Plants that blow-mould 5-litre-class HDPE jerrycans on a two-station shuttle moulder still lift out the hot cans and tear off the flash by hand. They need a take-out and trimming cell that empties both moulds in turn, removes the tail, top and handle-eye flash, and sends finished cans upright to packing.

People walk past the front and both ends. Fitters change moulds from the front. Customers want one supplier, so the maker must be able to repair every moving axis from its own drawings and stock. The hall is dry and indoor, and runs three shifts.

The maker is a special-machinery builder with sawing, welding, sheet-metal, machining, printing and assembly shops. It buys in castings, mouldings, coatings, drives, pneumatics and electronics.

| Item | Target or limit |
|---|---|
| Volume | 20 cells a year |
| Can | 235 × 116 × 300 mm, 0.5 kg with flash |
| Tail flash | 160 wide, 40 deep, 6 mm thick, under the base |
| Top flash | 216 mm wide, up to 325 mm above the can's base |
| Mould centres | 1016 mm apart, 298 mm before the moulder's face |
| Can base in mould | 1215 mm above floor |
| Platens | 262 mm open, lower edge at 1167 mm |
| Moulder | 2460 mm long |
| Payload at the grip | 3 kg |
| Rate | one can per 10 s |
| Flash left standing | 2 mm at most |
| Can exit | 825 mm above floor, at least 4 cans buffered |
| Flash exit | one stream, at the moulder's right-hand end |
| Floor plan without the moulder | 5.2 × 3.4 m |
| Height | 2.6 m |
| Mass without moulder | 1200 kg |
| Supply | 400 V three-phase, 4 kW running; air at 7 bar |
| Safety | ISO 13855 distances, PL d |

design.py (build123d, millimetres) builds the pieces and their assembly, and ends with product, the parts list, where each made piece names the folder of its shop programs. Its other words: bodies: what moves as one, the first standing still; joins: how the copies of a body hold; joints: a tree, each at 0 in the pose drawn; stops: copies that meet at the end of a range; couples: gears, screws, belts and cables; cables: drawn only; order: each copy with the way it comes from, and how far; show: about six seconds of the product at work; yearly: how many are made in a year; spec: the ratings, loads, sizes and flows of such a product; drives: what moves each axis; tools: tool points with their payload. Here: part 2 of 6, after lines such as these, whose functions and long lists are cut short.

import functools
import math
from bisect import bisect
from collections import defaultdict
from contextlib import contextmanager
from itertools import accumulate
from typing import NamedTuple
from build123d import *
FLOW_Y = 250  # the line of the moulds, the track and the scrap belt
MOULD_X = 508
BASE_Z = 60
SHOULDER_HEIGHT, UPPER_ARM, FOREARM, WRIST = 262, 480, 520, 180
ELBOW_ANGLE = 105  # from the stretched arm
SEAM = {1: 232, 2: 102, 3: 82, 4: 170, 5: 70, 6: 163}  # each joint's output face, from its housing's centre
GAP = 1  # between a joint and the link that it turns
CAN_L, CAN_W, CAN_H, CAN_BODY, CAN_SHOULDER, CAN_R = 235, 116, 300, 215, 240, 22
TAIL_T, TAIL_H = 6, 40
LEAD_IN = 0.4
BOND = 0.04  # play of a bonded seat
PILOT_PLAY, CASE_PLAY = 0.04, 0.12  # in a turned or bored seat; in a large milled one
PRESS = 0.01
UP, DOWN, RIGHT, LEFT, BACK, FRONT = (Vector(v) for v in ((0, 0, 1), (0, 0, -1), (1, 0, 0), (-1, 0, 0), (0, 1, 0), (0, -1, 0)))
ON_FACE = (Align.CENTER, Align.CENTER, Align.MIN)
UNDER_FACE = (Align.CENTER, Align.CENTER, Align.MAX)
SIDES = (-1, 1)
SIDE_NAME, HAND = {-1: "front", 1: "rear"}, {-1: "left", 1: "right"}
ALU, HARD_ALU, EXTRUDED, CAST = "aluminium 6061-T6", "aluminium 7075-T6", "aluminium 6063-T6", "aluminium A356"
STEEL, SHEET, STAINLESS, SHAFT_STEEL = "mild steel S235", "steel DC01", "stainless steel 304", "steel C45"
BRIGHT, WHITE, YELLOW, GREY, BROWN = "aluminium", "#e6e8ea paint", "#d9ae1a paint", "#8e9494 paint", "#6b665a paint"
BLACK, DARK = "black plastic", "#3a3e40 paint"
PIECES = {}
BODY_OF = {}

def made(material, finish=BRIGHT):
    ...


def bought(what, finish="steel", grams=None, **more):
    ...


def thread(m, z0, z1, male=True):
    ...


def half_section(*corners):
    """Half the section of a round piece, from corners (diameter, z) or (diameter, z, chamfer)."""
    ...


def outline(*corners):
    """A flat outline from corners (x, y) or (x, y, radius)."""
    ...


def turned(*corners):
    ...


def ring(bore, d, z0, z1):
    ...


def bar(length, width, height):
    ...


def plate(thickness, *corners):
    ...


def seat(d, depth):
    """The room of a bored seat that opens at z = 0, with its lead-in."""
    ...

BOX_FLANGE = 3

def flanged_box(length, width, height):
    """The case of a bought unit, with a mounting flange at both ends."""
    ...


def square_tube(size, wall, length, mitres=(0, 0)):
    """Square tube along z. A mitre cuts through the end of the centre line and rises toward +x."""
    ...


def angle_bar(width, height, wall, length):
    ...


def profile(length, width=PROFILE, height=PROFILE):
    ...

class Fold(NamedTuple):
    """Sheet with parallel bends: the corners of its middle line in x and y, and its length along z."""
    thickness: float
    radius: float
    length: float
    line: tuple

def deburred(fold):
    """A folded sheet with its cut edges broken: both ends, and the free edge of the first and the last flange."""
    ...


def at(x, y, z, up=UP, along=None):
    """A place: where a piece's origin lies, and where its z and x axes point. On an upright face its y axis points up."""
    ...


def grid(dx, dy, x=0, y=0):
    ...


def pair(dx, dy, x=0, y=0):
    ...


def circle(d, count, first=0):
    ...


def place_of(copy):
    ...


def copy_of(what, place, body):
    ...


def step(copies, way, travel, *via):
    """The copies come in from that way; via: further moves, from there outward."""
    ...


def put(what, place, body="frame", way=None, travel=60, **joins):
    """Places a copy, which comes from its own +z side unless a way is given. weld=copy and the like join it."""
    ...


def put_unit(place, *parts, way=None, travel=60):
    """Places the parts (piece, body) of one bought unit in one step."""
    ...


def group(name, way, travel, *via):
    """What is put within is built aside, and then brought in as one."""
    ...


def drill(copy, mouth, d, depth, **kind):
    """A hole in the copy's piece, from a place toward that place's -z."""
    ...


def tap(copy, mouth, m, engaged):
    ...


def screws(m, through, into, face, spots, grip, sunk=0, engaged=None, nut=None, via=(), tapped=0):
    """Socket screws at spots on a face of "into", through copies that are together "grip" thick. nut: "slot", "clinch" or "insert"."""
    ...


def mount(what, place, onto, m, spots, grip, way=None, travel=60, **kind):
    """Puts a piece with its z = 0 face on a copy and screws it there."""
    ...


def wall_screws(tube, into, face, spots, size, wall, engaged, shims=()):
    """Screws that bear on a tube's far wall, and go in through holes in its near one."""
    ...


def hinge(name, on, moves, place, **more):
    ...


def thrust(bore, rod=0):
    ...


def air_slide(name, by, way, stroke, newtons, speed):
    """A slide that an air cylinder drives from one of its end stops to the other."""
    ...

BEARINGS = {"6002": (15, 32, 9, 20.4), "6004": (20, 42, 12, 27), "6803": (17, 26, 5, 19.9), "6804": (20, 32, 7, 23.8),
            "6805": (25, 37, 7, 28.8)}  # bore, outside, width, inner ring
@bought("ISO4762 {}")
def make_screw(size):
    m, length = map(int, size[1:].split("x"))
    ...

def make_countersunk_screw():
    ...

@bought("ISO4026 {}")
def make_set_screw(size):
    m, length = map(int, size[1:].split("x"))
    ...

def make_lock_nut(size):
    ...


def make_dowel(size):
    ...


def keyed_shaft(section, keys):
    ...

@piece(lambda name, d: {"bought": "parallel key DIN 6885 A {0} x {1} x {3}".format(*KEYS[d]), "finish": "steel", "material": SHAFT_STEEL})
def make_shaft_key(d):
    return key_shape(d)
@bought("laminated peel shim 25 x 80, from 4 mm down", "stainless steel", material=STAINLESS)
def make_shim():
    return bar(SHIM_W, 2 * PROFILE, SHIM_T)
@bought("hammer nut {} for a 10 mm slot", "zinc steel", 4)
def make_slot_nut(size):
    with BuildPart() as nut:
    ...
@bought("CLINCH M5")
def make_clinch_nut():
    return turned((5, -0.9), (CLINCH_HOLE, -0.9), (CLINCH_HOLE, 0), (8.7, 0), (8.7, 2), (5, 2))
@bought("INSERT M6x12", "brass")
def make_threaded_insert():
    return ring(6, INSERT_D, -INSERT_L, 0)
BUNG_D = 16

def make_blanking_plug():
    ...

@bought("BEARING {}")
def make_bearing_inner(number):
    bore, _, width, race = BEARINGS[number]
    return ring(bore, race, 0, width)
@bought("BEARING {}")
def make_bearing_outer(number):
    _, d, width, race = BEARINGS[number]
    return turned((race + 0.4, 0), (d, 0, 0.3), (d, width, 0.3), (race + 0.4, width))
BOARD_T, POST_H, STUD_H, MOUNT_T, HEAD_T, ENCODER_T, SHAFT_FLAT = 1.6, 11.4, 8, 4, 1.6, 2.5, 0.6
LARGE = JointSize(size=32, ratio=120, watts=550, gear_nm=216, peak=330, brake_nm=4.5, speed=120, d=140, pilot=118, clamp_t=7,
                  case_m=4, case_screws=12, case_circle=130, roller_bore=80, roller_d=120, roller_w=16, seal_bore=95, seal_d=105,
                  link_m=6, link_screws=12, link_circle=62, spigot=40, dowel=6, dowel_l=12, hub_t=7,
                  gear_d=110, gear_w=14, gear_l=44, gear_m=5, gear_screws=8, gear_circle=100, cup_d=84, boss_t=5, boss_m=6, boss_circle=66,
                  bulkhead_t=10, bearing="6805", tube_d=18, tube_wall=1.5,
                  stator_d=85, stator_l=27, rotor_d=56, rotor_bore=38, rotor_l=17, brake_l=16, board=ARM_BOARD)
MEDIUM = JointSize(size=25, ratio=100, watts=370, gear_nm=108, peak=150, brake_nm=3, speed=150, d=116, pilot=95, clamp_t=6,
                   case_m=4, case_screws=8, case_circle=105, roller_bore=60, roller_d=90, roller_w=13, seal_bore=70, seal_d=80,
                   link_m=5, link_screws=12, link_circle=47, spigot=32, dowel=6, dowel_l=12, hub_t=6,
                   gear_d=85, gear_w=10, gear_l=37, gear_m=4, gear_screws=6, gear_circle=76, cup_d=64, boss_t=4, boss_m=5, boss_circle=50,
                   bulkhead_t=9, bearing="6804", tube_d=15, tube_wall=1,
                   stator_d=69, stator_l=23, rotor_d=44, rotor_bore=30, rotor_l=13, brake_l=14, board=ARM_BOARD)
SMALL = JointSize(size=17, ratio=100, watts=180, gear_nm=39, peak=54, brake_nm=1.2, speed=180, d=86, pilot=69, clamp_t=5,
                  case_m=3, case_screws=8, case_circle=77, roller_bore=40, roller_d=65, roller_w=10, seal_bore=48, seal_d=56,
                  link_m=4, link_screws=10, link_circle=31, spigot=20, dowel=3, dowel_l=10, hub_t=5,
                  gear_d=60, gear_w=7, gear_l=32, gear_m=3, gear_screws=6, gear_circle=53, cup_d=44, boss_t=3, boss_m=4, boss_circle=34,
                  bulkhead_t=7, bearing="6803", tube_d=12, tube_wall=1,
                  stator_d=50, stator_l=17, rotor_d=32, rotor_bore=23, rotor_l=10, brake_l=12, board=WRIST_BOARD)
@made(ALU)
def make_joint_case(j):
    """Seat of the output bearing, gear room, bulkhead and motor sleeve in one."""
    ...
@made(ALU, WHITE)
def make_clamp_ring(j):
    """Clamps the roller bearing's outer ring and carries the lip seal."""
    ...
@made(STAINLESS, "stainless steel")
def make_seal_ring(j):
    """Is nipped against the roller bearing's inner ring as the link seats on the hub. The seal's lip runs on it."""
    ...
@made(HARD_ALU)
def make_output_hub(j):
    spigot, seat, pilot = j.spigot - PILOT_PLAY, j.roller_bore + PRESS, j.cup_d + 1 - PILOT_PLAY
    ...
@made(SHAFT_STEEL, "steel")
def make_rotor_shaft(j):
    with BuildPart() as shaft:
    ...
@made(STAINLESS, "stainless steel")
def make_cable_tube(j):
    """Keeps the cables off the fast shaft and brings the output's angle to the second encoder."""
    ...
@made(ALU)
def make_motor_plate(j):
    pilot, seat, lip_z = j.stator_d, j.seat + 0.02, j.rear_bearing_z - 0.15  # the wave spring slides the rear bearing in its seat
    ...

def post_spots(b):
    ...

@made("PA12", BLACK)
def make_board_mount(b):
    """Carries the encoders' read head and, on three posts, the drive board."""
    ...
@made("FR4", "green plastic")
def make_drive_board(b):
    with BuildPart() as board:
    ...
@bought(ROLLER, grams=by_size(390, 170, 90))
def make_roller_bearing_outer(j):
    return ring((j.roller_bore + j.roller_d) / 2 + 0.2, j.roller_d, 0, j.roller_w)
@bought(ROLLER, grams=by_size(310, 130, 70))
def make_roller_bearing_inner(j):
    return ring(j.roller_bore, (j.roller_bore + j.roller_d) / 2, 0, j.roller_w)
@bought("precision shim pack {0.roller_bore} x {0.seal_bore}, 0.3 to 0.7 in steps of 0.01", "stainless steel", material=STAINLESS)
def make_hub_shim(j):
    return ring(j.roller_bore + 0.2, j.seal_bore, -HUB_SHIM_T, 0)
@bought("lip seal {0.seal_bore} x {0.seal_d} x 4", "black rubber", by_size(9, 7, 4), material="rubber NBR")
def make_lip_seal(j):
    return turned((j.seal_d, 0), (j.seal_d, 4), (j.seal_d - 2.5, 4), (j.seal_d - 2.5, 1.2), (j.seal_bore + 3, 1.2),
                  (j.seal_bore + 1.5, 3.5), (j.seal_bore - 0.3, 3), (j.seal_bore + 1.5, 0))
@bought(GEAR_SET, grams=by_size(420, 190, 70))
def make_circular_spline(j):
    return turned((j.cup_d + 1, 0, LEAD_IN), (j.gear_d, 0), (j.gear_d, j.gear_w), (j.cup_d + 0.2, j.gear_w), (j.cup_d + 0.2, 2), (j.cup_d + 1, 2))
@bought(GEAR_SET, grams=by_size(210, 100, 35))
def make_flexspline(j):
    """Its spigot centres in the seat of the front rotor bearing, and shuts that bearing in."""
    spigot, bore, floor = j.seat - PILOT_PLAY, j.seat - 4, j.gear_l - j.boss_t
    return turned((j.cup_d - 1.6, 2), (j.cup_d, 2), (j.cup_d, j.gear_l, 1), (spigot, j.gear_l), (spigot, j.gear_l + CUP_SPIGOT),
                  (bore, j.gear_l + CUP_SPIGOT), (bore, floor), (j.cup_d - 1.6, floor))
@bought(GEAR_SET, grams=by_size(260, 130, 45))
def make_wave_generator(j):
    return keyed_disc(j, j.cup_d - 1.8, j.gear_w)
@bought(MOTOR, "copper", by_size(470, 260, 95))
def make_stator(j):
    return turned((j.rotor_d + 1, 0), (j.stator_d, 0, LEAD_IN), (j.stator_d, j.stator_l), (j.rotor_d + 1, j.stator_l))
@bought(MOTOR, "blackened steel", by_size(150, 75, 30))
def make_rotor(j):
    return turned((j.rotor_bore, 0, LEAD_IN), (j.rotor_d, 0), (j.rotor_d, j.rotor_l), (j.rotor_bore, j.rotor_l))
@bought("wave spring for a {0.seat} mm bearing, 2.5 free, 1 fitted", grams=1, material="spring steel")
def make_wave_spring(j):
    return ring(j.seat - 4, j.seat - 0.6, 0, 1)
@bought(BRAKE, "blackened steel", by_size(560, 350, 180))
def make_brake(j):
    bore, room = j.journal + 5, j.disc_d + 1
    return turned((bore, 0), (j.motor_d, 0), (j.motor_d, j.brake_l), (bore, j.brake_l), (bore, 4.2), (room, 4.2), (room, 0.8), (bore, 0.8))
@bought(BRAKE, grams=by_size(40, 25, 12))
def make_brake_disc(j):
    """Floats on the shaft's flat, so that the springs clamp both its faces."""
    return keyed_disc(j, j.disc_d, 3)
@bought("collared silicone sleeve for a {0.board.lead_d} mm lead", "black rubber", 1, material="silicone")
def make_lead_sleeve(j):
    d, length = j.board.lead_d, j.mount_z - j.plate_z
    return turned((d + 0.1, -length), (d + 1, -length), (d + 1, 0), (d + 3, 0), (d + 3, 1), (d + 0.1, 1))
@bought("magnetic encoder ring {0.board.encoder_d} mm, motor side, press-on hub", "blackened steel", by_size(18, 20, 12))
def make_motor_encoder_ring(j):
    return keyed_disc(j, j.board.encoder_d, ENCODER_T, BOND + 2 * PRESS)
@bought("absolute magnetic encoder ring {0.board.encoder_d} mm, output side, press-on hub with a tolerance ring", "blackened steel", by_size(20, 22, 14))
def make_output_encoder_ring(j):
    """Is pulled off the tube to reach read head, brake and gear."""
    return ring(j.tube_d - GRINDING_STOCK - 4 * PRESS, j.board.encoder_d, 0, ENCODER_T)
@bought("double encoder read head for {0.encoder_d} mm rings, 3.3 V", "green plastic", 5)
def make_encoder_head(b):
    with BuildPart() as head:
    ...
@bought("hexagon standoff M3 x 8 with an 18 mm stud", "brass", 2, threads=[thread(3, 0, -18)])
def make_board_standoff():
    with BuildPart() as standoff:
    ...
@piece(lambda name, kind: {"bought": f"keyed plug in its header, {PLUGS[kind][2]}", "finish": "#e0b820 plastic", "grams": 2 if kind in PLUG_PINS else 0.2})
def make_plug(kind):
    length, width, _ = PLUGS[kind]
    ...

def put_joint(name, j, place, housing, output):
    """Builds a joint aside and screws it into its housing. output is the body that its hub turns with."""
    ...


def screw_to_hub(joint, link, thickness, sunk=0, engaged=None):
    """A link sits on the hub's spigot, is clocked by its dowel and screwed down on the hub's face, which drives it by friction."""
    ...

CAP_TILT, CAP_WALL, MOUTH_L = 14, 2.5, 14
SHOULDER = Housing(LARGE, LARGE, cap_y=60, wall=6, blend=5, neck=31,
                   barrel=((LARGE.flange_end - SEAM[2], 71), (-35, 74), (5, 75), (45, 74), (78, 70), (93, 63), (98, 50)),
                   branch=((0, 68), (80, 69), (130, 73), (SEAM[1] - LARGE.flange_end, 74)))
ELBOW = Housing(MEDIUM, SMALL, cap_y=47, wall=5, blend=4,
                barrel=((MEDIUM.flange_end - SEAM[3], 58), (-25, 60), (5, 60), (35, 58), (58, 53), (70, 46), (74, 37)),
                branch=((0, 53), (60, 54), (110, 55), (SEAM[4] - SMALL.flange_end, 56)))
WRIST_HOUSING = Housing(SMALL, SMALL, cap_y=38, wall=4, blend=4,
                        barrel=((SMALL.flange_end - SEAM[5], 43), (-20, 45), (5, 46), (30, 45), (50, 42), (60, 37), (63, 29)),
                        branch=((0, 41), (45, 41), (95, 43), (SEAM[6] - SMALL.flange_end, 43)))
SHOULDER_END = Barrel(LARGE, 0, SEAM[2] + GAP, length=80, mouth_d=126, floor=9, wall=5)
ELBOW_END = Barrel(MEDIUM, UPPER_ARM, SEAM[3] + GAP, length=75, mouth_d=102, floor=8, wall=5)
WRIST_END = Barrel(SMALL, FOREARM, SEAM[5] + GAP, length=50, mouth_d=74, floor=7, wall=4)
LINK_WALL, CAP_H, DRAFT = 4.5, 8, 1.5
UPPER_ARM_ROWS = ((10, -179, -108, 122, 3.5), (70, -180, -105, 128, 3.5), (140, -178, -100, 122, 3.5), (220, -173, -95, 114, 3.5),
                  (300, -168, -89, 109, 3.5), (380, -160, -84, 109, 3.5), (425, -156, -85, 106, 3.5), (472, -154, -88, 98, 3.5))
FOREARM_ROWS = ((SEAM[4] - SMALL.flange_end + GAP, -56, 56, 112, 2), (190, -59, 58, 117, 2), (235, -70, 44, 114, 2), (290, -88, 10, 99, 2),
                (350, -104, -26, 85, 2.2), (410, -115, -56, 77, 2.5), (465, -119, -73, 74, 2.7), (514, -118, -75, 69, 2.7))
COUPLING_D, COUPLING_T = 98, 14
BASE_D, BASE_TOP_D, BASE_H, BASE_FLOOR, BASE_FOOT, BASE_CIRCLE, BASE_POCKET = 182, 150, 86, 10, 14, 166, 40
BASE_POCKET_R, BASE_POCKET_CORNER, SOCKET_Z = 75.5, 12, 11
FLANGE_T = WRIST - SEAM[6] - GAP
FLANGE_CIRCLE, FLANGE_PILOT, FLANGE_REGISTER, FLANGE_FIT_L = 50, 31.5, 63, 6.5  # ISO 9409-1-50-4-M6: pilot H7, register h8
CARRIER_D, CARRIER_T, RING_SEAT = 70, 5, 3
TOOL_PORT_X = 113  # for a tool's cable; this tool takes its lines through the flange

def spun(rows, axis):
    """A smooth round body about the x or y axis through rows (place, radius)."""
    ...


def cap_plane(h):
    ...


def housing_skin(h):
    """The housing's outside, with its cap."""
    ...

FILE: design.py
def housing_room(h, stock=0, past=1):
    """The cored room. The two mouths are thick, for the joints' screws, and are bored to their pilots."""
    def bore(rows, pilot, way):
        mouth = rows[0][0]
        inner = [(2 * (r - h.wall), p) for p, r in rows[1:] if abs(p - mouth) > 2 * MOUTH_L]
        flare = (min(inner[0][0], 2 * (rows[0][1] - h.wall) - (6 if h.neck else 0)), mouth + way * (MOUTH_L + 8))
        return [(0, mouth - way * past), (pilot - 2 * stock, mouth - way * past), (pilot - 2 * stock, mouth + way * (MOUTH_L - stock)),
                (pilot + 3, mouth + way * (MOUTH_L + 1.5)), flare, *inner]

    barrel = bore(h.barrel[:-2], h.barrel_joint.pilot, 1)
    end = h.barrel[-1][0] + past
    branch = bore(h.branch[::-1], h.branch_joint.pilot, -1)
    with BuildPart() as room:
        add(at(0, 0, 0, BACK, LEFT) * turned(*barrel, (barrel[-1][0] - 6, end), (0, end)))
        add(at(0, 0, 0, RIGHT, FRONT) * turned(*branch, (0, 0)))
    return room.part


def housing(h):
    with BuildPart() as shell:
        add(housing_skin(h))
        split(bisect_by=cap_plane(h), keep=Keep.BOTTOM)
        add(housing_room(h), mode=Mode.SUBTRACT)
        if h.neck:
            add(at(h.branch[-1][0], 0, 0, LEFT) * ring(h.branch_joint.d, 200, -1, h.neck), mode=Mode.SUBTRACT)
    return shell.part


def housing_cap(h, seam):
    """The barrel's rounded end. Three posts stand on the drive board's standoffs."""
    j = h.barrel_joint
    with BuildPart() as cap:
        add(spun(h.barrel, Axis.Y))
        add(spun([(y - CAP_WALL * (k / (len(h.barrel) - 1)) ** 4, r - CAP_WALL) for k, (y, r) in enumerate(h.barrel)], Axis.Y), mode=Mode.SUBTRACT)
        split(bisect_by=cap_plane(h), keep=Keep.TOP)
        foot = j.board_top + STUD_H - seam
        with BuildSketch(Plane(at(0, foot, 0, BACK, RIGHT))):
            with Locations(*post_spots(j.board)):
                Circle(4.5)
        extrude(amount=h.barrel[-1][0] - foot - 1)
    return cap.part


@made(CAST, WHITE)
def make_shoulder_housing():
    return housing(SHOULDER)


@made(CAST, WHITE)
def make_elbow_housing():
    return housing(ELBOW)


@made(CAST, WHITE)
def make_wrist_housing():
    return housing(WRIST_HOUSING)


@made("PA12", BLACK)
def make_shoulder_cap():
    return housing_cap(SHOULDER, SEAM[2])


@made("PA12", BLACK)
def make_elbow_cap():
    return housing_cap(ELBOW, SEAM[3])


@made("PA12", BLACK)
def make_wrist_cap():
    return housing_cap(WRIST_HOUSING, SEAM[5])


def link_section(x, y0, y1, width, fullness):
    """A superellipse across the link. Both halves lean in from the parting at z = 0 by the draft."""
    middle, half, lean, edges = (y0 + y1) / 2, (y1 - y0) / 2, math.tan(math.radians(DRAFT)) * width / 2, []
    for high in (width / 2, -width / 2):
        fine = []
        for k in range(401):
            cos, rise = math.cos(k * math.pi / 400), math.sin(k * math.pi / 400) ** (2 / fullness) if 0 < k < 400 else 0
            fine.append(Vector(x, middle + (half - lean * rise) * math.copysign(abs(cos) ** (2 / fullness), cos), high * rise))
        run = [0, *accumulate((b - a).length for a, b in zip(fine, fine[1:]))]
        spots = [(bisect(run, s := run[-1] * k / 12) - 1, s) for k in range(1, 12)]
        points = [fine[0], *(fine[i] + (fine[i + 1] - fine[i]) * ((s - run[i]) / (run[i + 1] - run[i])) for i, s in spots), fine[-1]]
        ways = [Vector(0, -lean, way * high).normalized() * (run[-1] / 12) for way in (1, -1)]
        edges.append(Edge.make_spline(points, ways, parameters=list(range(13)), scale=False))
    return Face(Wire(edges))


@functools.cache
def link_body(rows, wall=0):
    with BuildPart() as body:
        loft([link_section(x, y0 + wall, y1 - wall, width - 2 * wall, fullness) for x, y0, y1, width, fullness in rows])
    return body.part


def barrel_skin(b):
    rows = ((-b.face - b.length, b.mouth_d / 2), (-b.face - 0.55 * b.length, (0.7 * b.joint.d + 0.3 * b.mouth_d) / 2), (-b.face, b.joint.d / 2))
    return Pos(b.x, 0) * Rot(0, 180 if b.x else 0, 0) * spun(rows, Axis.Y)


def barrel_room(b, stock=0, past=1):
    """The cup's inside: pilot bore, spot-faced floor, cored belly and the cap's seat."""
    pilot, bore, belly, cast_floor = b.joint.spigot - 2 * stock, b.bore - 2 * stock, b.joint.d - 2 * b.wall - 3, b.floor + 2.5
    lead_in = [(pilot, -past)] if stock else [(pilot + 2 * LEAD_IN, -past), (pilot + 2 * LEAD_IN, 0), (pilot, LEAD_IN)]
    floor = [(pilot, cast_floor)] if stock else [(pilot, b.floor), (b.bore, b.floor), (b.bore, cast_floor)]
    return b.place * Rot(0, 0, 0 if b.x else 180) * turned(
        (0, -past), *lead_in, *floor, (belly, cast_floor, 3), (belly - 2, 0.5 * b.length), (b.bore + 2, b.length - 8),
        (bore, b.length - 7 + stock), (bore, b.length + past), (0, b.length + past))


def upper_arm_room():
    """The hollow between the two cups runs out into them, so that the walls stay even. It keeps off their floors, where the hubs' screws bear."""
    with BuildPart() as room:
        add(link_body(UPPER_ARM_ROWS, LINK_WALL))
        for b in (SHOULDER_END, ELBOW_END):
            with Locations(b.place):
                Box(b.joint.link_circle + 3 * b.joint.link_m, b.joint.d, b.floor + b.wall, align=ON_FACE, mode=Mode.SUBTRACT)
    return room.part


def forearm_room(stock=0, past=1):
    """The forearm's inside, with the bore and the shoulder that take the coupling."""
    root, shoulder, bore = FOREARM_ROWS[0][0] - past, SEAM[4] + GAP + COUPLING_T, COUPLING_D - 2 * stock
    with BuildPart() as room:
        add(link_body(FOREARM_ROWS, LINK_WALL))
        split(bisect_by=Plane.YZ.offset(shoulder + 6), keep=Keep.TOP)
        add(at(0, 0, 0, RIGHT) * turned((0, root), (bore, root), (bore, shoulder - stock), (COUPLING_D - 8, shoulder - stock),
                                        (COUPLING_D - 8, shoulder + 3), (COUPLING_D + 2, shoulder + 8), (0, shoulder + 8)))
        add(barrel_room(WRIST_END, stock, past))
    return room.part


@made(CAST, WHITE)
def make_upper_arm():
    with BuildPart() as link:
        add(link_body(UPPER_ARM_ROWS))
        add([barrel_skin(SHOULDER_END), barrel_skin(ELBOW_END)])
        add(upper_arm_room(), mode=Mode.SUBTRACT)
        add([barrel_room(SHOULDER_END), barrel_room(ELBOW_END)], mode=Mode.SUBTRACT)
    return link.part


@made(CAST, WHITE)
def make_forearm():
    with BuildPart() as link:
        add(link_body(FOREARM_ROWS))
        add(barrel_skin(WRIST_END))
        add(forearm_room(), mode=Mode.SUBTRACT)
    return link.part


@made("PA12", BLACK)
def make_link_cap(b):
    """A shallow dome with a lip in the link's mouth, and three hollow posts down to its floor."""
    lip = b.bore - 0.6
    with BuildPart() as cap:
        revolve(half_section((0, CAP_H), (b.mouth_d - 4, CAP_H), (b.mouth_d, 0), (0, 0)), Axis.Z)
        fillet(cap.edges().sort_by(Axis.Z)[-1], CAP_H - 2)
        revolve(half_section((0, 0), (lip, 0), (lip, -4, 0.8), (0, -4)), Axis.Z)
        revolve(half_section((0, -4), (lip - 4, -4), (lip - 4, CAP_H - CAP_WALL, 2), (0, CAP_H - CAP_WALL)), Axis.Z, mode=Mode.SUBTRACT)
        with BuildSketch(Plane.XY.offset(CAP_H - CAP_WALL)):
            with Locations(*b.cap_spots):
                Circle(4.5)
        extrude(amount=b.floor - b.length - CAP_H + CAP_WALL)
    return cap.part


def arm_base_section():
    floor = SHOULDER_HEIGHT - SEAM[1] - GAP
    return half_section((LARGE.d - 10, 0, LEAD_IN), (BASE_D, 0, LEAD_IN), (BASE_D, BASE_FOOT), (BASE_D - 16, 42), (BASE_TOP_D + 3, 66),
                        (BASE_TOP_D, BASE_H), (LARGE.d + 2, BASE_H, 1), (LARGE.d + 2, floor), (LARGE.spigot, floor, LEAD_IN),
                        (LARGE.spigot, floor - BASE_FLOOR, 2), (LARGE.d - 10, floor - BASE_FLOOR))


@made(ALU, WHITE)
def make_arm_base():
    with BuildPart() as base:
        revolve(arm_base_section(), Axis.Z)
        with BuildSketch(Plane.XY.offset(BASE_FOOT)):
            with PolarLocations(BASE_POCKET_R + BASE_POCKET / 2, 4, 45):
                RectangleRounded(BASE_POCKET, BASE_POCKET, BASE_POCKET_CORNER)
        extrude(amount=BASE_H, mode=Mode.SUBTRACT)
    return base.part


@made(HARD_ALU)
def make_forearm_coupling():
    d = COUPLING_D - PILOT_PLAY
    with BuildPart() as coupling:
        revolve(half_section((SMALL.spigot, 0, LEAD_IN), (d, 0, LEAD_IN), (d, COUPLING_T, 1), (d - 32, COUPLING_T), (d - 32, WRIST_END.floor),
                             (SMALL.spigot, WRIST_END.floor, 1)), Axis.Z)
    return coupling.part


@made(HARD_ALU)
def make_flange_carrier():
    """Takes the hub's screws, which so stay clear of the flange's pilot."""
    d = CARRIER_D - PILOT_PLAY
    return turned((SMALL.spigot, 0, LEAD_IN), (d, 0, LEAD_IN), (d, CARRIER_T, LEAD_IN), (SMALL.spigot, CARRIER_T, LEAD_IN))


@made(HARD_ALU)
def make_tool_flange():
    d, register, heads, step_z = SMALL.d - 6, FLANGE_REGISTER - 0.02, SMALL.link_circle + 8, FLANGE_T - FLANGE_FIT_L
    with BuildPart() as flange:
        revolve(half_section((CARRIER_D, 0, LEAD_IN), (d, 0, LEAD_IN), (d, step_z, 1), (register, step_z), (register, FLANGE_T, LEAD_IN),
                             (FLANGE_PILOT, FLANGE_T, LEAD_IN), (FLANGE_PILOT, step_z), (heads, step_z), (heads, CARRIER_T),
                             (CARRIER_D, CARRIER_T)), Axis.Z)
    return flange.part


@bought("hybrid panel socket with its plug, M16 thread: 48 V 50 A, CAN and a swivel for a 4 mm air line", grams=22, threads=[thread(16, 0, -12)])
def make_base_socket():
    return turned((0, -12), (16, -12), (16, 0), (21, 0), (21, 18, 1), (0, 18))


def put_housing_cap(what, h, housing_copy, joint, seam):
    j = joint.size
    cap = put(what, place_of(housing_copy), joint.case_body, BACK)
    height = h.barrel[-1][0] + seam - j.board_top - STUD_H
    for standoff in joint.standoffs:
        screws(3, cap, standoff, place_of(standoff) * Pos(0, 0, STUD_H), [(0, 0)], height, sunk=round(height - 2, 1), engaged=4)


def put_link_cap(b, link):
    floor = place_of(link) * b.place * Pos(0, 0, b.floor)
    height = b.length - b.floor + CAP_H
    cap = put(make_link_cap.named(b), floor * Pos(0, 0, b.length - b.floor), BODY_OF[link], travel=b.length + 10)
    screws(3, cap, link, floor, b.cap_spots, height, sunk=height - 30, engaged=5, tapped=b.floor)


FOREARM_WAY = UP.rotate(Axis.Y, -ELBOW_ANGLE)
SHOULDER_AT = Vector(0, 0, BASE_Z + SHOULDER_HEIGHT)
ELBOW_AT = SHOULDER_AT + UP * UPPER_ARM
WRIST_AT = ELBOW_AT + FOREARM_WAY * FOREARM
FLANGE_AT = WRIST_AT + UP * WRIST
UPPER_ARM_PLACE, FOREARM_PLACE = at(*SHOULDER_AT, UP.cross(BACK), UP), at(*ELBOW_AT, FOREARM_WAY.cross(BACK), FOREARM_WAY)
ARM = {}


def put_housing(what, body, centre, branch, barrel_joint, branch_joint):
    """A housing with its two joints, each given as (number, size, output body)."""
    shell = put(what, at(*centre, branch.cross(BACK), branch), body)
    for (number, size, output), out, cable_side in ((barrel_joint, FRONT, branch), (branch_joint, branch, BACK)):
        ARM[number] = put_joint(f"J{number}", size, at(*(centre + out * SEAM[number]), -out, cable_side), shell, output)
    return shell


def build_arm():
    hinge("J1", "frame", "shoulder", at(*SHOULDER_AT), range=[-360, 360])
    hinge("J2", "shoulder", "upper arm", at(*SHOULDER_AT, FRONT), range=[-135, 135])
    hinge("J3", "upper arm", "elbow", at(*ELBOW_AT, FRONT), range=[-150 - ELBOW_ANGLE, 150 - ELBOW_ANGLE])
    hinge("J4", "elbow", "forearm", at(*(ELBOW_AT + FOREARM_WAY * SEAM[4]), FOREARM_WAY), range=[-360, 360])
    hinge("J5", "forearm", "wrist", at(*WRIST_AT, FRONT), range=[ELBOW_ANGLE - 150, ELBOW_ANGLE + 150])
    hinge("J6", "wrist", "tool", at(*FLANGE_AT), range=[-360, 360])

    shoulder = put_housing(make_shoulder_housing, "shoulder", SHOULDER_AT, DOWN, (2, LARGE, "upper arm"), (1, LARGE, "frame"))
    base = put(make_arm_base, at(0, 0, BASE_Z), way=DOWN, travel=90)
    screw_to_hub(ARM[1], base, BASE_FLOOR, sunk=3)
    socket = at(0, -BASE_D / 2, BASE_Z + SOCKET_Z, FRONT)
    drill(base, socket, 14, 30, tap=16, tap_depth=17)
    put(make_base_socket, socket)
    upper_arm = put(make_upper_arm, UPPER_ARM_PLACE, "upper arm", FRONT)
    screw_to_hub(ARM[2], upper_arm, SHOULDER_END.floor)
    with group("elbow", BACK, 60):
        elbow = put_housing(make_elbow_housing, "elbow", ELBOW_AT, FOREARM_WAY, (3, MEDIUM, "upper arm"), (4, SMALL, "forearm"))
    screw_to_hub(ARM[3], upper_arm, ELBOW_END.floor)

    coupling_place = ARM[4].place * Pos(0, 0, -GAP) * Rot(180, 0, 0)
    coupling = put(make_forearm_coupling, coupling_place, "forearm")
    screw_to_hub(ARM[4], coupling, WRIST_END.floor)
    forearm = put(make_forearm, FOREARM_PLACE, "forearm", FOREARM_WAY)
    radial = [coupling_place * Pos(0, 0, COUPLING_T / 2) * Rot(0, 0, 30 + 60 * k) * Rot(0, 90, 0) * Pos(0, 0, COUPLING_D / 2) for k in range(6)]
    for spot in radial:
        tap(coupling, spot, 5, 9)
        drill(forearm, spot * Pos(0, 0, 10), 5.5, 11, countersink=17.2)
    for spot in radial:
        put(make_countersunk_screw, spot * Pos(0, 0, 7), "forearm", travel=25)
    with group("wrist", BACK, 60):
        wrist = put_housing(make_wrist_housing, "wrist", WRIST_AT, UP, (5, SMALL, "forearm"), (6, SMALL, "tool"))
    screw_to_hub(ARM[5], forearm, WRIST_END.floor)
    port = at(*(WRIST_AT + UP * TOOL_PORT_X + FRONT * WRIST_HOUSING.branch[-1][1]), FRONT) * Pos(0, 0, 0.6)
    drill(wrist, port, BUNG_D, 2 * WRIST_HOUSING.wall)
    put(make_blanking_plug, port, "wrist", travel=20, press=wrist)
    flange_place = at(*(FLANGE_AT + DOWN * FLANGE_T))
    carrier = put(make_flange_carrier, flange_place, "tool")
    screw_to_hub(ARM[6], carrier, CARRIER_T, engaged=7)
    pin = flange_place * Pos(0, -FLANGE_CIRCLE / 2, CARRIER_T)
    drill(carrier, pin, SMALL.dowel, CARRIER_T, reamed=True)
    put(make_dowel.named(f"{SMALL.dowel}x10"), pin * Pos(0, 0, -CARRIER_T), "tool", press=carrier)
    flange = put(make_tool_flange, flange_place, "tool")
    drill(flange, pin * Rot(180, 0, 0), SMALL.dowel + 0.02, 6.5, reamed=True)
    screws(4, flange, carrier, flange_place * Pos(0, 0, CARRIER_T), circle(FLANGE_CIRCLE, 8, 22.5), FLANGE_T - CARRIER_T, sunk=5.8, engaged=CARRIER_T)

    put_housing_cap(make_shoulder_cap, SHOULDER, shoulder, ARM[2], SEAM[2])
    put_housing_cap(make_elbow_cap, ELBOW, elbow, ARM[3], SEAM[3])
    put_housing_cap(make_wrist_cap, WRIST_HOUSING, wrist, ARM[5], SEAM[5])
    for end, link in ((SHOULDER_END, upper_arm), (ELBOW_END, upper_arm), (WRIST_END, forearm)):
        put_link_cap(end, link)
    return base, flange


# ---------------------------------------------------------------- the arm's tool; z from the flange, y toward the moulder
TOOL_T, TOOL_W, TOOL_PLATE_W, UPRIGHT_H, GUSSET_T = 12, 60, 90, 90, 10
LIFT_W, LIFT_D, LIFT_L, LIFT_TOP, LIFT_STROKE, LIFT_BORE, LIFT_RODS = 93, 42, 187, 125, 125, 25, 64
LIFT_HEAD = LIFT_STROKE + 25  # top of the rod plate above the cylinder
REACH_START, REACH_END = 22, FLOW_Y - LIFT_D // 2 - TOOL_T
RING_L, CROSS_BAR_L, CROSS_BAR_H = 8, 160, 20
GRIPPER_T, GRIPPER_TOP, FINGER_T, JAW_STROKE = 28, 30, 8, 8
JAW_L, JAW_H, JAW_T, JAW_PAD_T = 220, 35, 8, 3
PAD_SQUEEZE = 0.5  # the pads meet the tail before the fingers reach their stop
GRIP_Z = 368  # the bottom of a can that is held by its tail
LIFT = "guided air cylinder, 25 bore, 125 stroke, with end switches"
TOOL_GRIPPER = "parallel gripper with an air cylinder of 20 bore, 16 stroke"


@made(ALU)
def make_centring_ring():
    d = FLANGE_PILOT - PILOT_PLAY
    return turned((SMALL.spigot, 0), (d, 0, LEAD_IN), (d, RING_L, LEAD_IN), (SMALL.spigot, RING_L))


@made(ALU)
def make_tool_plate():
    with BuildPart() as tool_plate:
        with BuildSketch() as sketch:
            with Locations((0, 15)):
                Rectangle(TOOL_PLATE_W, TOOL_PLATE_W + 30)
            chamfer(sketch.vertices(), 14)
            Circle(SMALL.spigot / 2, mode=Mode.SUBTRACT)
        extrude(amount=TOOL_T)
        add(seat(FLANGE_PILOT, RING_SEAT), mode=Mode.SUBTRACT)
    return tool_plate.part


@made(ALU)
def make_reach_bar():
    return bar(REACH_END - REACH_START, TOOL_W, TOOL_T)


@made(ALU)
def make_tool_upright():
    return bar(UPRIGHT_H, TOOL_W, TOOL_T)


@made(ALU)
def make_tool_gusset():
    return plate(GUSSET_T, (0, 0), (80, 0), (80, 14), (14, 68), (0, 68))


@bought(LIFT, BRIGHT, 1250)
def make_lift_cylinder():
    with BuildPart() as body:
        with BuildSketch():
            RectangleRounded(LIFT_W, LIFT_D, 2)
            with GridLocations(LIFT_RODS, 0, 2, 1):
                Circle(6.55, mode=Mode.SUBTRACT)
            with GridLocations(16, LIFT_D, 2, 2):
                Rectangle(5, 9, mode=Mode.SUBTRACT)
        extrude(amount=-LIFT_L)
        revolve(half_section((0, 0), (12.1, 0), (12.1, -20), (LIFT_BORE, -20), (LIFT_BORE, -32 - LIFT_STROKE), (0, -32 - LIFT_STROKE)),
                Axis.Z, mode=Mode.SUBTRACT)
    return body.part


@bought(LIFT, "chrome", 600)
def make_lift_rods():
    with BuildPart() as rods:
        revolve(half_section((0, LIFT_HEAD), (12, LIFT_HEAD), (12, -20), (LIFT_BORE - 0.1, -20), (LIFT_BORE - 0.1, -32), (0, -32)), Axis.Z)
        with Locations((0, 0, LIFT_HEAD)):
            Box(LIFT_W - 2, LIFT_D - 4, 10, align=UNDER_FACE)
            with GridLocations(LIFT_RODS, 0, 2, 1):
                Cylinder(6.5, LIFT_HEAD + 55, align=UNDER_FACE)
    return rods.part


@made(ALU)
def make_gripper_bar():
    return bar(CROSS_BAR_L, 40, CROSS_BAR_H)


@bought(TOOL_GRIPPER, BRIGHT, 190)
def make_tool_gripper():
    with BuildPart() as body:
        extrude(outline(*grid(60, 2 * GRIPPER_TOP)), GRIPPER_T, dir=UP)
        with Locations((0, GRIPPER_TOP - 5, GRIPPER_T / 2)):
            Box(2 * (finger_x() + FINGER_T + JAW_STROKE), 4.1, 16.1, mode=Mode.SUBTRACT)
            Box(2 * (finger_x() + FINGER_T + JAW_STROKE), 10, 12.1, mode=Mode.SUBTRACT)
            Box(2 * finger_x(), 10, 16.1)
    return body.part


def finger_x():
    return TAIL_T / 2 + JAW_PAD_T - PAD_SQUEEZE + JAW_T


@bought(TOOL_GRIPPER, grams=22)
def make_tool_finger():
    with BuildPart() as finger:
        with Locations((finger_x() + FINGER_T / 2, GRIPPER_TOP - 5)):
            Box(FINGER_T, 4, 16)
            Box(FINGER_T, 30, 12, align=(Align.CENTER, Align.MIN, Align.CENTER))
    return finger.part


@made(ALU)
def make_jaw():
    return bar(JAW_L, JAW_H, JAW_T)


@made("silicone", "#b5482a rubber")
def make_jaw_pad():
    return bar(JAW_L - 50, 24, JAW_PAD_T)


@bought("pair of 5/2 solenoid valves on a manifold with a swivel inlet, a CAN node and switch inputs, 48 V 3 W", "#c9cdd0 plastic", 110)
def make_tool_valve():
    return flanged_box(40, 40, 26)


def build_tool(flange):
    def tool(x, y, z, *ways):
        return at(*(FLANGE_AT + Vector(x, y, z)), *ways)

    face = tool(0, 0, 0)
    pin = face * Pos(0, FLANGE_CIRCLE / 2)
    drill(flange, pin, 6, 7, reamed=True)
    put(make_dowel.named("6x12"), pin * Pos(0, 0, -6), "tool", press=flange)
    with group("tool plate", UP, 60):
        tool_plate = put(make_tool_plate, face, "tool")
        put(make_centring_ring, tool(0, 0, RING_SEAT - RING_L), "tool", DOWN, glue=tool_plate)
    screws(6, tool_plate, flange, face, circle(FLANGE_CIRCLE, 4, 45), TOOL_T, sunk=6.2, engaged=FLANGE_T - CARRIER_T)
    drill(tool_plate, pin * Pos(0, 0, TOOL_T), 6.02, TOOL_T, reamed=True)
    with group("tool bracket", UP, 60):
        reach = put(make_reach_bar, tool(0, (REACH_START + REACH_END) / 2, TOOL_T, UP, BACK), "tool")
        gusset = put(make_tool_gusset, tool(GUSSET_T / 2, REACH_END, 2 * TOOL_T, LEFT), "tool", UP)
        screws(5, reach, gusset, tool(0, REACH_END - 45, 2 * TOOL_T, DOWN), [(0, 0)], TOOL_T, engaged=13)
        upright = mount(make_tool_upright, tool(0, REACH_END, TOOL_T + UPRIGHT_H / 2, BACK, UP), reach, 6,
                        pair(0, 36, (TOOL_T - UPRIGHT_H) / 2), TOOL_T, sunk=6.2)
        screws(5, upright, gusset, place_of(upright), [(12, 0)], TOOL_T, sunk=5.2)
        cylinder, rods = put_unit(tool(0, FLOW_Y, LIFT_TOP), (make_lift_cylinder, "tool"), (make_lift_rods, "lift"), way=BACK)
        screws(6, upright, cylinder, tool(0, REACH_END + TOOL_T, 68, FRONT), grid(38, 44), TOOL_T, engaged=10)
    screws(6, reach, tool_plate, tool(0, 50, TOOL_T), grid(40, 24), TOOL_T, engaged=TOOL_T)
    mount(make_tool_valve, tool(0, 100, 2 * TOOL_T), reach, 4, pair(50, 0), BOX_FLANGE)
    air_slide("lift", (cylinder, rods), DOWN, LIFT_STROKE, thrust(LIFT_BORE, 12), 300)

    bar_z = LIFT_TOP + LIFT_HEAD
    cross_bar = mount(make_gripper_bar, tool(0, FLOW_Y, bar_z), rods, 6, pair(36, 20), CROSS_BAR_H, engaged=10)
    fingers = defaultdict(list)
    for end in SIDES:
        place = tool(end * CROSS_BAR_L / 2, FLOW_Y, bar_z + CROSS_BAR_H / 2, RIGHT * end)
        gripper = copy_of(make_tool_gripper, place, "lift")
        for side in SIDES:
            finger_place = place * Pos(0, 0, GRIPPER_T / 2) * Rot(0, 0 if side == end else 180, 0)
            fingers[side].append(copy_of(make_tool_finger, finger_place, SIDE_NAME[side] + " jaw"))
        step([gripper, *(f[-1] for f in fingers.values())], RIGHT * end, 40)
        screws(4, gripper, cross_bar, place, pair(26, 0), GRIPPER_T, sunk=6)
    for side in SIDES:
        body, jaw_z = SIDE_NAME[side] + " jaw", GRIP_Z - 12 - JAW_H / 2
        place = tool(0, FLOW_Y + side * finger_x(), jaw_z, FRONT * side)
        with group(body, UP, 60):
            jaw = put(make_jaw, place, body)
            put(make_jaw_pad, place * Pos(0, 5, JAW_T), body, glue=jaw)
        for end, finger in zip(SIDES, fingers[side]):
            screws(4, finger, jaw, tool(end * (CROSS_BAR_L + GRIPPER_T) / 2, FLOW_Y + side * finger_x(), jaw_z - 7, BACK * side), [(0, 0)], FINGER_T)
        air_slide(body, (gripper, finger), BACK * side, JAW_STROKE, 130, 100)
    put(make_moulded_can, tool(0, FLOW_Y, GRIP_Z), "lift")
    return cross_bar


# ---------------------------------------------------------------- the arm's stand
STAND_L, STAND_T, STAND_Z0, STAND_Z1, STAND_FRONT, STAND_REAR = 600, 12, 22, 150, -60, 450
SOLE_L, SOLE_W, SOLE_T = 230, 200, 20
STAND_SIDE_X, STAND_FOOT_X, WING_X, FOOT_BLOCK, FOOT_BLOCK_H = 280, 540, 190, 40, 40
STAND_TIE_Y, STAND_KEEL_Z, STAND_CLEAT, STAND_CLEAT_T = 110, 8, 60, 8
FOOT_BLOCK_L = {"M20": FOOT_BLOCK, "M16": 95}  # the rear blocks reach to the moulder
FOOT_SIZES = {"M12": (60, 130), "M16": (80, 160), "M20": (100, 190), "M24": (100, 280)}  # pad, height


@bought("levelling foot {} with an anchor pad", "zinc steel", {"M12": 300, "M16": 600, "M20": 1100, "M24": 1600})
def make_levelling_foot(size):
    m, (pad, height) = int(size[1:]), FOOT_SIZES[size]
    with BuildPart() as foot:
        revolve(half_section((0, 0), (pad - 6, 0), (pad - 6, 3), (pad, 3, 1), (pad, 0.7 * m, 3), (1.5 * m, m), (m, 1.2 * m), (m, height, 1.5), (0, height)), Axis.Z)
        with Locations((0, 0, height - 0.8 * m)):
            Cylinder(m / 8, m, rotation=(90, 0, 0), mode=Mode.SUBTRACT)  # for a tommy bar
        with BuildSketch(Plane.XY.offset(m)):
            RegularPolygon(0.7 * m, 6, major_radius=False)
        extrude(amount=0.7 * m)
        with Locations((0, 0.36 * pad)):
            Cylinder(m / 4, 2 * m, mode=Mode.SUBTRACT)  # the floor anchors are left out
    return foot.part


def put_foot(m, x, y, top):
    """A foot is screwed in from below, and locked by a nut at the height "top"."""
    name, (_, height) = make_levelling_foot.named(f"M{m}"), FOOT_SIZES[f"M{m}"]
    PIECES[name]["threads"] = [thread(m, 1.7 * m, height)]
    put(name, at(x, y, 0), way=DOWN, travel=height)
    put(make_lock_nut.named(f"M{m}"), at(x, y, top), travel=height - top + 2)


@made(ALU)
def make_stand_front():
    x, notch, sole = STAND_L / 2, SOLE_W / 2 + 0.5, BASE_Z - SOLE_T
    half = [(notch + 10, STAND_KEEL_Z), (notch + 40, STAND_Z0), (x, STAND_Z0), (x, STAND_Z1), (notch, STAND_Z1), (notch, sole)]
    return plate(STAND_T, *half, *((-u, v) for u, v in reversed(half)))


@made(ALU)
def make_stand_tie():
    return bar(2 * STAND_SIDE_X - STAND_T, 120, STAND_T)

@made(ALU)
def make_stand_side():
    return bar(STAND_REAR - STAND_FRONT - STAND_T, 120, STAND_T)


@made(ALU)
def make_stand_wing():
    tip = STAND_FOOT_X - FOOT_BLOCK / 2
    return plate(STAND_T, (WING_X, STAND_Z0), (STAND_L / 2, STAND_Z0), (tip - 35, STAND_Z1 - 32), (tip, STAND_Z1 - 32), (tip, STAND_Z1),
                 (WING_X, STAND_Z1))


@made(ALU)
def make_foot_block(size):
    return bar(FOOT_BLOCK_H, FOOT_BLOCK, FOOT_BLOCK_L[size])


@made(STEEL, GREY)
def make_stand_cleat():
    """Docks the stand to the moulder: it takes the arm's moments and keeps the taught points on the moulds."""
    return angle_bar(STAND_CLEAT, STAND_CLEAT, STAND_CLEAT_T, FOOT_BLOCK)


@made(ALU)
def make_sole_plate():
    x, front = SOLE_W / 2, STAND_TIE_Y - SOLE_L + 10
    return plate(SOLE_T, (20 - x, front), (x - 20, front), (x, front + 20), (x, STAND_TIE_Y), (-x, STAND_TIE_Y), (-x, front + 20))


def build_stand():
    middle_z, side_y = STAND_Z1 - 60, (STAND_FRONT + STAND_T + STAND_REAR) / 2

    def put_leg(name, what, place, way, m, x, y, out):
        """A plate with a block TIG welded to its end, and the foot in that block."""
        with group(name, way, 60):
            leg = put(what, place)
            block = put(make_foot_block.named(f"M{m}"), at(x, y, STAND_Z1 - FOOT_BLOCK_H / 2, out, UP) * Pos(0, 0, -FOOT_BLOCK / 2), weld=leg)
            tap(block, at(x, y, STAND_Z1), m, FOOT_BLOCK_H)
            put_foot(m, x, y, STAND_Z1)
        return leg

    sole = put(make_sole_plate, at(0, 0, BASE_Z - SOLE_T))
    tie = mount(make_stand_tie, at(0, STAND_TIE_Y, middle_z, BACK), sole, 8,
                [(x, BASE_Z - SOLE_T / 2 - middle_z) for x in (-80, -30, 30, 80)], STAND_T, engaged=18)
    front = put(make_stand_front, at(0, STAND_FRONT + STAND_T, 0, FRONT), travel=80)
    screws(6, sole, front, at(0, STAND_FRONT + STAND_T / 2, BASE_Z - SOLE_T), pair(176, 0), SOLE_T, sunk=7, engaged=17)
    for s in SIDES:
        side = put_leg(f"stand side {HAND[s]}", make_stand_side, at(s * STAND_SIDE_X - STAND_T / 2, side_y, middle_z, RIGHT), RIGHT * s,
                       16, s * STAND_SIDE_X, STAND_REAR + FOOT_BLOCK / 2, BACK)
        screws(6, side, tie, at(s * (STAND_SIDE_X - STAND_T / 2), STAND_TIE_Y + STAND_T / 2, middle_z, RIGHT * s), pair(0, 80), STAND_T)
        screws(6, front, side, at(s * STAND_SIDE_X, STAND_FRONT + STAND_T, middle_z, FRONT), pair(0, 96), STAND_T, sunk=6.5)
        wing = put_leg(f"stand wing {HAND[s]}", make_stand_wing, at(0, STAND_FRONT - STAND_T * (s < 0), 0, FRONT * s), FRONT,
                       20, s * STAND_FOOT_X, STAND_FRONT - STAND_T / 2, RIGHT * s)
        screws(6, wing, front, at(s * (WING_X + 50), STAND_FRONT, middle_z - 4, FRONT), grid(64, 60), STAND_T, engaged=STAND_T)
    return sole


def dock_stand(moulder):
    for k, s in enumerate(SIDES):
        x, block = s * STAND_SIDE_X, f"{make_foot_block.named('M16')}-{k + 1}"
        cleat = put(make_stand_cleat, at(x + FOOT_BLOCK / 2, MOULDER_Y0, STAND_Z1, LEFT), way=UP, travel=250)
        over_scanner = [UP * 70, RIGHT * (MOULDER_X - x)]
        screws(10, cleat, block, at(x, MOULDER_Y0 - 36, STAND_Z1), [(0, 0)], STAND_CLEAT_T, engaged=17, via=over_scanner)
        screws(10, cleat, moulder, at(x, MOULDER_Y0, STAND_Z1 + 36, FRONT), [(0, 0)], STAND_CLEAT_T, engaged=17, via=over_scanner)


# ---------------------------------------------------------------- the cans, and the moulder that the cell serves
MOULDER_X, MOULDER_Y0, MOULDER_Y1, MOULDER_Z0, MOULDER_Z1 = 1230, 548, 1200, 145, 1802
PLATEN_L, PLATEN_H, PLATEN_T, PLATEN_Z, DAYLIGHT = 455, 416, 38, 1375, 262
TIE_BAR_X, TIE_BAR_Z, TIE_BAR_D = 236, 140, 55
NECK_X, NECK_D, SPOUT_X, SPOUT_D, HANDLE_W = -80, 40, 96, 28, 26
NECK_TOP, SPOUT_TOP, COLLAR, COLLAR_DROP = 272, CAN_H + 4, 4, 22
HANDLE_FOOT, HANDLE_KNEE, HANDLE_R = Vector(-55, CAN_SHOULDER - 5), Vector(-25, CAN_H), 25
EYE_X, EYE_Z, EYE_L, EYE_H = 30, 262, 90, 30  # the eye of the handle
TAIL_L, FLASH_L, FLASH_TOP, FLASH_T = 160, 216, 325, 5
MOULDER = "two-station shuttle blow moulder, the host machine"


def can_body(grow=0):
    with BuildPart() as body:
        for z, inset in ((-grow, 8), (8, 0), (CAN_BODY, 0), (CAN_SHOULDER - 9, 7), (CAN_SHOULDER + grow, 20)):
            with BuildSketch(Plane.XY.offset(z)):
                RectangleRounded(CAN_L + 2 * grow - inset / 2, CAN_W + 2 * (grow - inset), CAN_R + grow)
        loft(ruled=True)
    return body.part


def can_handle():
    return outline(tuple(HANDLE_FOOT)[:2], (SPOUT_X, HANDLE_FOOT.Y), (SPOUT_X, CAN_H, HANDLE_R), (HANDLE_KNEE.X, CAN_H, HANDLE_R))


def can_necks(grow=0):
    return [Pos(x, 0) * turned((0, CAN_BODY), (d + 2 * COLLAR, CAN_BODY), (d + 2 * COLLAR, top - COLLAR_DROP, 2), (d, top - COLLAR_DROP), (d, top, 2), (0, top))
            for x, d, top in ((NECK_X, NECK_D + 2 * grow, NECK_TOP + grow), (SPOUT_X, SPOUT_D + 2 * grow, SPOUT_TOP + grow))]


def pinch_line(grow, radius=None):
    """Corners of the line on which the flash parts from neck, handle and spout, from left to right and so far outside the can."""
    def flank(x, d, top, s):
        neck, collar, ledge = x + s * (d / 2 + grow), x + s * (d / 2 + COLLAR + grow), top - COLLAR_DROP + grow
        return [(collar, CAN_SHOULDER + grow), (collar, ledge, *rounded), (neck, ledge), (neck, top + grow, *rounded)]

    def slope(z):
        return HANDLE_FOOT.X + ((z - HANDLE_FOOT.Y) * rise.X - grow) / rise.Y, z

    rounded, rise = [radius] * bool(radius), (HANDLE_KNEE - HANDLE_FOOT).normalized()
    spout = SPOUT_X - SPOUT_D / 2 - grow
    return [*flank(NECK_X, NECK_D, NECK_TOP, -1), *flank(NECK_X, NECK_D, NECK_TOP, 1)[::-1],
            slope(CAN_SHOULDER + grow), (*slope(CAN_H + grow), HANDLE_R + grow), (spout, CAN_H + grow), (spout, SPOUT_TOP + grow, *rounded),
            *flank(SPOUT_X, SPOUT_D, SPOUT_TOP, 1)[::-1]]


def can_crown(grow=0):
    """All of the parting plane that lies inside the pinch line, above the can's body."""
    line = pinch_line(grow)
    return outline((line[0][0], CAN_BODY), (line[-1][0], CAN_BODY), *line[::-1])


@functools.cache
def jerrycan():
    with BuildPart() as can:
        add(can_body())
        with BuildSketch(*(Plane.XY.offset(z) for z in range(40, 200, 45))):
            with GridLocations(CAN_L - 40, CAN_W - 30, 2, 2):
                Rectangle(60, 50)
            RectangleRounded(CAN_L - 5, CAN_W - 5, CAN_R, mode=Mode.SUBTRACT)
        extrude(amount=12, mode=Mode.SUBTRACT)
        with BuildSketch(Plane.XZ):
            add(can_handle())
            with Locations((EYE_X, EYE_Z)):
                SlotOverall(EYE_L, EYE_H, mode=Mode.SUBTRACT)
        extrude(amount=HANDLE_W / 2, both=True)
        add(can_necks())
        add(can_body(-4.5), mode=Mode.SUBTRACT)
        with Locations((NECK_X, 0, CAN_BODY)):
            Cylinder(NECK_D / 2 - 4, 60, align=ON_FACE, mode=Mode.SUBTRACT)
    return can.part


@bought("blow-moulded jerrycan, trimmed", "#1668d8 plastic", 420, material="HDPE", prop=True)
def make_can():
    return jerrycan()


@bought("blow-moulded jerrycan with its tail flash", "#1668d8 plastic", 500, material="HDPE", prop=True)
def make_moulded_can():
    with BuildPart() as can:
        add([jerrycan(), make_tail_flash.blank()])
    return can.part


@bought("tail flash of a jerrycan", "#1668d8 plastic", 36, material="HDPE", prop=True)
def make_tail_flash():
    with BuildPart() as flash:
        Box(TAIL_L, TAIL_T, TAIL_H, align=UNDER_FACE)
    return flash.part


@bought("top flash of a jerrycan", "#1668d8 plastic", 40, material="HDPE", prop=True)
def make_top_flash():
    with BuildPart() as flash:
        with Locations((0, 0, CAN_SHOULDER)):
            Box(FLASH_L, FLASH_T, FLASH_TOP - CAN_SHOULDER, align=ON_FACE)
        extrude(Plane.XZ * can_crown(), FLASH_T, both=True, mode=Mode.SUBTRACT)
    return flash.part


@bought("flash in the eye of a jerrycan", "#1668d8 plastic", 12, material="HDPE", prop=True)
def make_eye_slug():
    with BuildPart() as slug:
        with BuildSketch(Plane.XZ):
            with Locations((EYE_X, EYE_Z)):
                SlotOverall(EYE_L, EYE_H)
        extrude(amount=FLASH_T / 2, both=True)
    return slug.part


@bought(MOULDER, "#5f8768 paint")
def make_moulder_body():
    length, depth, height = 2 * MOULDER_X, MOULDER_Y1 - MOULDER_Y0, MOULDER_Z1 - MOULDER_Z0
    with BuildPart() as body:
        Box(length, depth, height, align=ON_FACE)
        Box(length - 4, depth - 4, height - 2, align=ON_FACE, mode=Mode.SUBTRACT)
        with Locations(*pair(length - 40, 0, 0, 15 - depth / 2)):
            Box(40, 30, height, align=ON_FACE)
        with Locations(*pair(2 * STAND_SIDE_X, 0, 0, 15 - depth / 2)):
            Box(60, 30, 80, align=ON_FACE)
    return body.part


@bought(MOULDER, "#c4c6c9 paint")
def make_platen():
    x, y = PLATEN_L / 2, PLATEN_H / 2
    half = [(-x, -y), (x - 15, -y), (x + 55, 35 - y), (x + 55, 115 - y), (x, 145 - y)]
    with BuildPart() as platen:
        extrude(outline(*half, *((-u, -v) for u, v in half)), PLATEN_T / 2, both=True)
        with Locations(*pair(2 * TIE_BAR_X, -2 * TIE_BAR_Z)):
            Cylinder(TIE_BAR_D / 2, PLATEN_T, mode=Mode.SUBTRACT)
    return platen.part


@bought(MOULDER, "blackened steel")
def make_tie_bar():
    length = MOULDER_Y0 - FLOW_Y + DAYLIGHT / 2 + PLATEN_T
    return turned((0, 0), (TIE_BAR_D, 0), (TIE_BAR_D, length), (TIE_BAR_D + 5, length), (TIE_BAR_D + 5, length + 20, 2), (0, length + 20))


@bought(MOULDER)
def make_moulder_foot():
    with BuildPart() as foot:
        revolve(half_section((0, 0), (144, 0), (144, 6), (150, 6), (150, 16, 2), (24, 20), (24, 300, 2), (0, 300)), Axis.Z)
        with Locations((-5, 0, MOULDER_Z0)):
            Box(80, 100, 25, align=ON_FACE)
    return foot.part


def build_moulder():
    body = copy_of(make_moulder_body, at(0, (MOULDER_Y0 + MOULDER_Y1) / 2, MOULDER_Z0), "frame")
    parts = [body]
    for s in SIDES:
        parts += [copy_of(make_moulder_foot, at(s * (MOULDER_X + 45), MOULDER_Y1 - 70, 0, UP, RIGHT * s), "frame"),
                  copy_of(make_moulder_foot, at(s * (MOULDER_X - 47), MOULDER_Y0 + 100, 0, UP, LEFT * s), "frame")]
        for t in SIDES:
            parts.append(copy_of(make_platen, at(s * MOULD_X, FLOW_Y + t * (DAYLIGHT + PLATEN_T) / 2, PLATEN_Z, BACK * s), "frame"))
            parts.append(copy_of(make_tie_bar, at(s * (MOULD_X + t * TIE_BAR_X), MOULDER_Y0, PLATEN_Z + t * TIE_BAR_Z, FRONT), "frame"))
    step(parts, BACK, 600)
    return body


# ---------------------------------------------------------------- the guard frame, which hangs on the moulder
# It has no panels: two safety laser scanners low on the scrap conveyor watch the floor all round the arm and the moulds.
GUARD_TUBE, GUARD_WALL, GUARD_FRONT, GUARD_Z0, GUARD_Z1, GUARD_MID_Z = 40, 3, -305, 406, 2293, 1244
GUARD_X = MOULDER_X - GUARD_TUBE / 2
GUARD_H = GUARD_Z1 - GUARD_Z0 - GUARD_TUBE


@made(STEEL, YELLOW)
def make_guard_front_post():
    return square_tube(GUARD_TUBE, GUARD_WALL, GUARD_H, (45, -45))


@made(STEEL, YELLOW)
def make_guard_rear_post(hand):
    return square_tube(GUARD_TUBE, GUARD_WALL, GUARD_H + GUARD_TUBE / 2, (0, -45))


@made(STEEL, YELLOW)
def make_guard_long_rail():
    return square_tube(GUARD_TUBE, GUARD_WALL, 2 * GUARD_X, (45, -45))


@made(STEEL, YELLOW)
def make_guard_side_rail():
    return square_tube(GUARD_TUBE, GUARD_WALL, MOULDER_Y0 - GUARD_FRONT - 2 * GUARD_TUBE)


def build_guard(moulder):
    half = GUARD_TUBE / 2
    front_y, rear_y, low, high = GUARD_FRONT + half, MOULDER_Y0 - half, GUARD_Z0 + half, GUARD_Z1 - half
    with group("guard", UP, 1500):  # MIG welded
        sill = put(make_guard_long_rail, at(-GUARD_X, front_y, low, RIGHT, UP), way=UP)
        fronts = [put(make_guard_front_post, at(s * GUARD_X, front_y, low, UP, LEFT * s), weld=sill) for s in SIDES]
        put(make_guard_long_rail, at(-GUARD_X, front_y, high, RIGHT, DOWN), way=UP, weld=fronts)
        rears = []
        for s, front in zip(SIDES, fronts):
            rails = [put(make_guard_side_rail, at(s * GUARD_X, front_y + half, z, BACK), weld=front) for z in (GUARD_MID_Z, high)]
            rears.append(put(make_guard_rear_post.named(HAND[s]), at(s * GUARD_X, rear_y, GUARD_Z0, UP, LEFT * s), way=BACK, weld=rails))
        put(make_guard_long_rail, at(-GUARD_X, rear_y, high, RIGHT, DOWN), way=UP, weld=rears)
    for s, post in zip(SIDES, rears):
        wall_screws(post, moulder, at(s * GUARD_X, MOULDER_Y0, 0, FRONT), [(0, z) for z in (520, 1120, 1720)], GUARD_TUBE, GUARD_WALL, 15)


# ---------------------------------------------------------------- the scrap conveyor
SCRAP_X0, SCRAP_X1, SCRAP_Z, SCRAP_W, SCRAP_BELT_W, SCRAP_ROLLER_D = -2850, 1575, 205, 340, 256, 44
TROUGH_X, TROUGH_L, TROUGHS, TROUGH_T, SKIRT_H = -2810, 1080, 4, 2, 118
ARM_NOTCH = 410  # the upper arm swings through the front skirt on its way to the other mould
HEAD_PLATE_T, SMALL_PLATE_T, SCRAP_FOOT_X, SCRAP_FOOT_Z = 12, 8, -217, -130
DRIVE_CASE, DRIVE_CASE_L = 120, 110
RETURN_BARS = (-650, 555)
NIP_BAR, NIP_GAP, SCRAP_STOP_X = 35, 4, 1260
TROUGH = Fold(TROUGH_T, 2, TROUGH_L, ((SCRAP_W / 2 + 22, SKIRT_H), (SCRAP_W / 2 - 2, 0), (2 - SCRAP_W / 2, 0), (2 - SCRAP_W / 2, 50),
                                      (-SCRAP_W / 2 - 30, SKIRT_H + 6)))
SCRAP_MOTOR = "in-line gear motor 400 V 90 W, 15:1, with a hollow output hub"
TAIL_ROLLER = "conveyor roller 44 x 300 on ball bearings, with its axle"


@made(EXTRUDED)
def make_scrap_rail():
    return profile(TROUGHS * TROUGH_L)


@made(STAINLESS, "#77787a stainless steel")
def make_trough():
    return deburred(TROUGH)


@made(STAINLESS, "#77787a stainless steel")
def make_notched_trough():
    with BuildPart() as trough:
        add(deburred(TROUGH))
        with Locations((SCRAP_W / 2 + 40, 0, TROUGH_X % TROUGH_L)):
            Box(100, 3 * SKIRT_H, ARM_NOTCH, mode=Mode.SUBTRACT)
    return trough.part


@made(ALU)
def make_tail_plate():
    with BuildPart() as tail_plate:
        with BuildSketch():
            with Locations((80, 0)):
                SlotCenterToCenter(160, 46)
        extrude(amount=SMALL_PLATE_T)
    return tail_plate.part


def bearing_plate(thickness, number, *corners, end_play=0):
    """A plate with a bearing's seat at its origin, open on the z = 0 side. The shaft's shoulder keeps the bearing in it."""
    _, d, width, _ = BEARINGS[number]
    with BuildPart() as part:
        extrude(outline(*corners), thickness, dir=UP)
        Cylinder(d / 2 - 3, thickness, align=ON_FACE, mode=Mode.SUBTRACT)
        add(seat(d - PRESS, width + end_play), mode=Mode.SUBTRACT)
    return part.part


@made(ALU)
def make_drive_head_plate():
    half = DRIVE_CASE / 2
    return bearing_plate(HEAD_PLATE_T, "6002", (-265, 20), (-265, SCRAP_FOOT_Z), (-170, SCRAP_FOOT_Z), (-115, -half), (half, -half),
                         (half, half), (-half, half), (-half, 20))


@made(ALU)
def make_rear_head_plate():
    return bearing_plate(HEAD_PLATE_T, "6002", (265, 20), (265, SCRAP_FOOT_Z), (170, SCRAP_FOOT_Z), (90, -30), (-30, -30, 28), (-30, 30, 28),
                         (40, 30), (55, 20))


@made(ALU)
def make_foot_lug():
    return bar(60, 20, 35)


def scrap_roller_section():
    half, journal = SCRAP_W / 2, BEARINGS["6002"][0]
    return half_section((0, -half - 9), (journal + PRESS, -half - 9, LEAD_IN), (journal + PRESS, -half), (19, -half), (19, 6 - half),
                        (SCRAP_ROLLER_D, 6 - half, 1), (SCRAP_ROLLER_D, half - 6, 1), (19, half - 6), (19, half), (journal + PRESS, half),
                        (journal + PRESS, half + 14, 0.3), (14 - BOND, half + 14), (14 - BOND, half + 40, LEAD_IN), (0, half + 40))


SCRAP_ROLLER_KEYS = {14: SCRAP_W / 2 + 27}


@made(SHAFT_STEEL, "steel")
def make_scrap_roller():
    return keyed_shaft(scrap_roller_section(), SCRAP_ROLLER_KEYS)
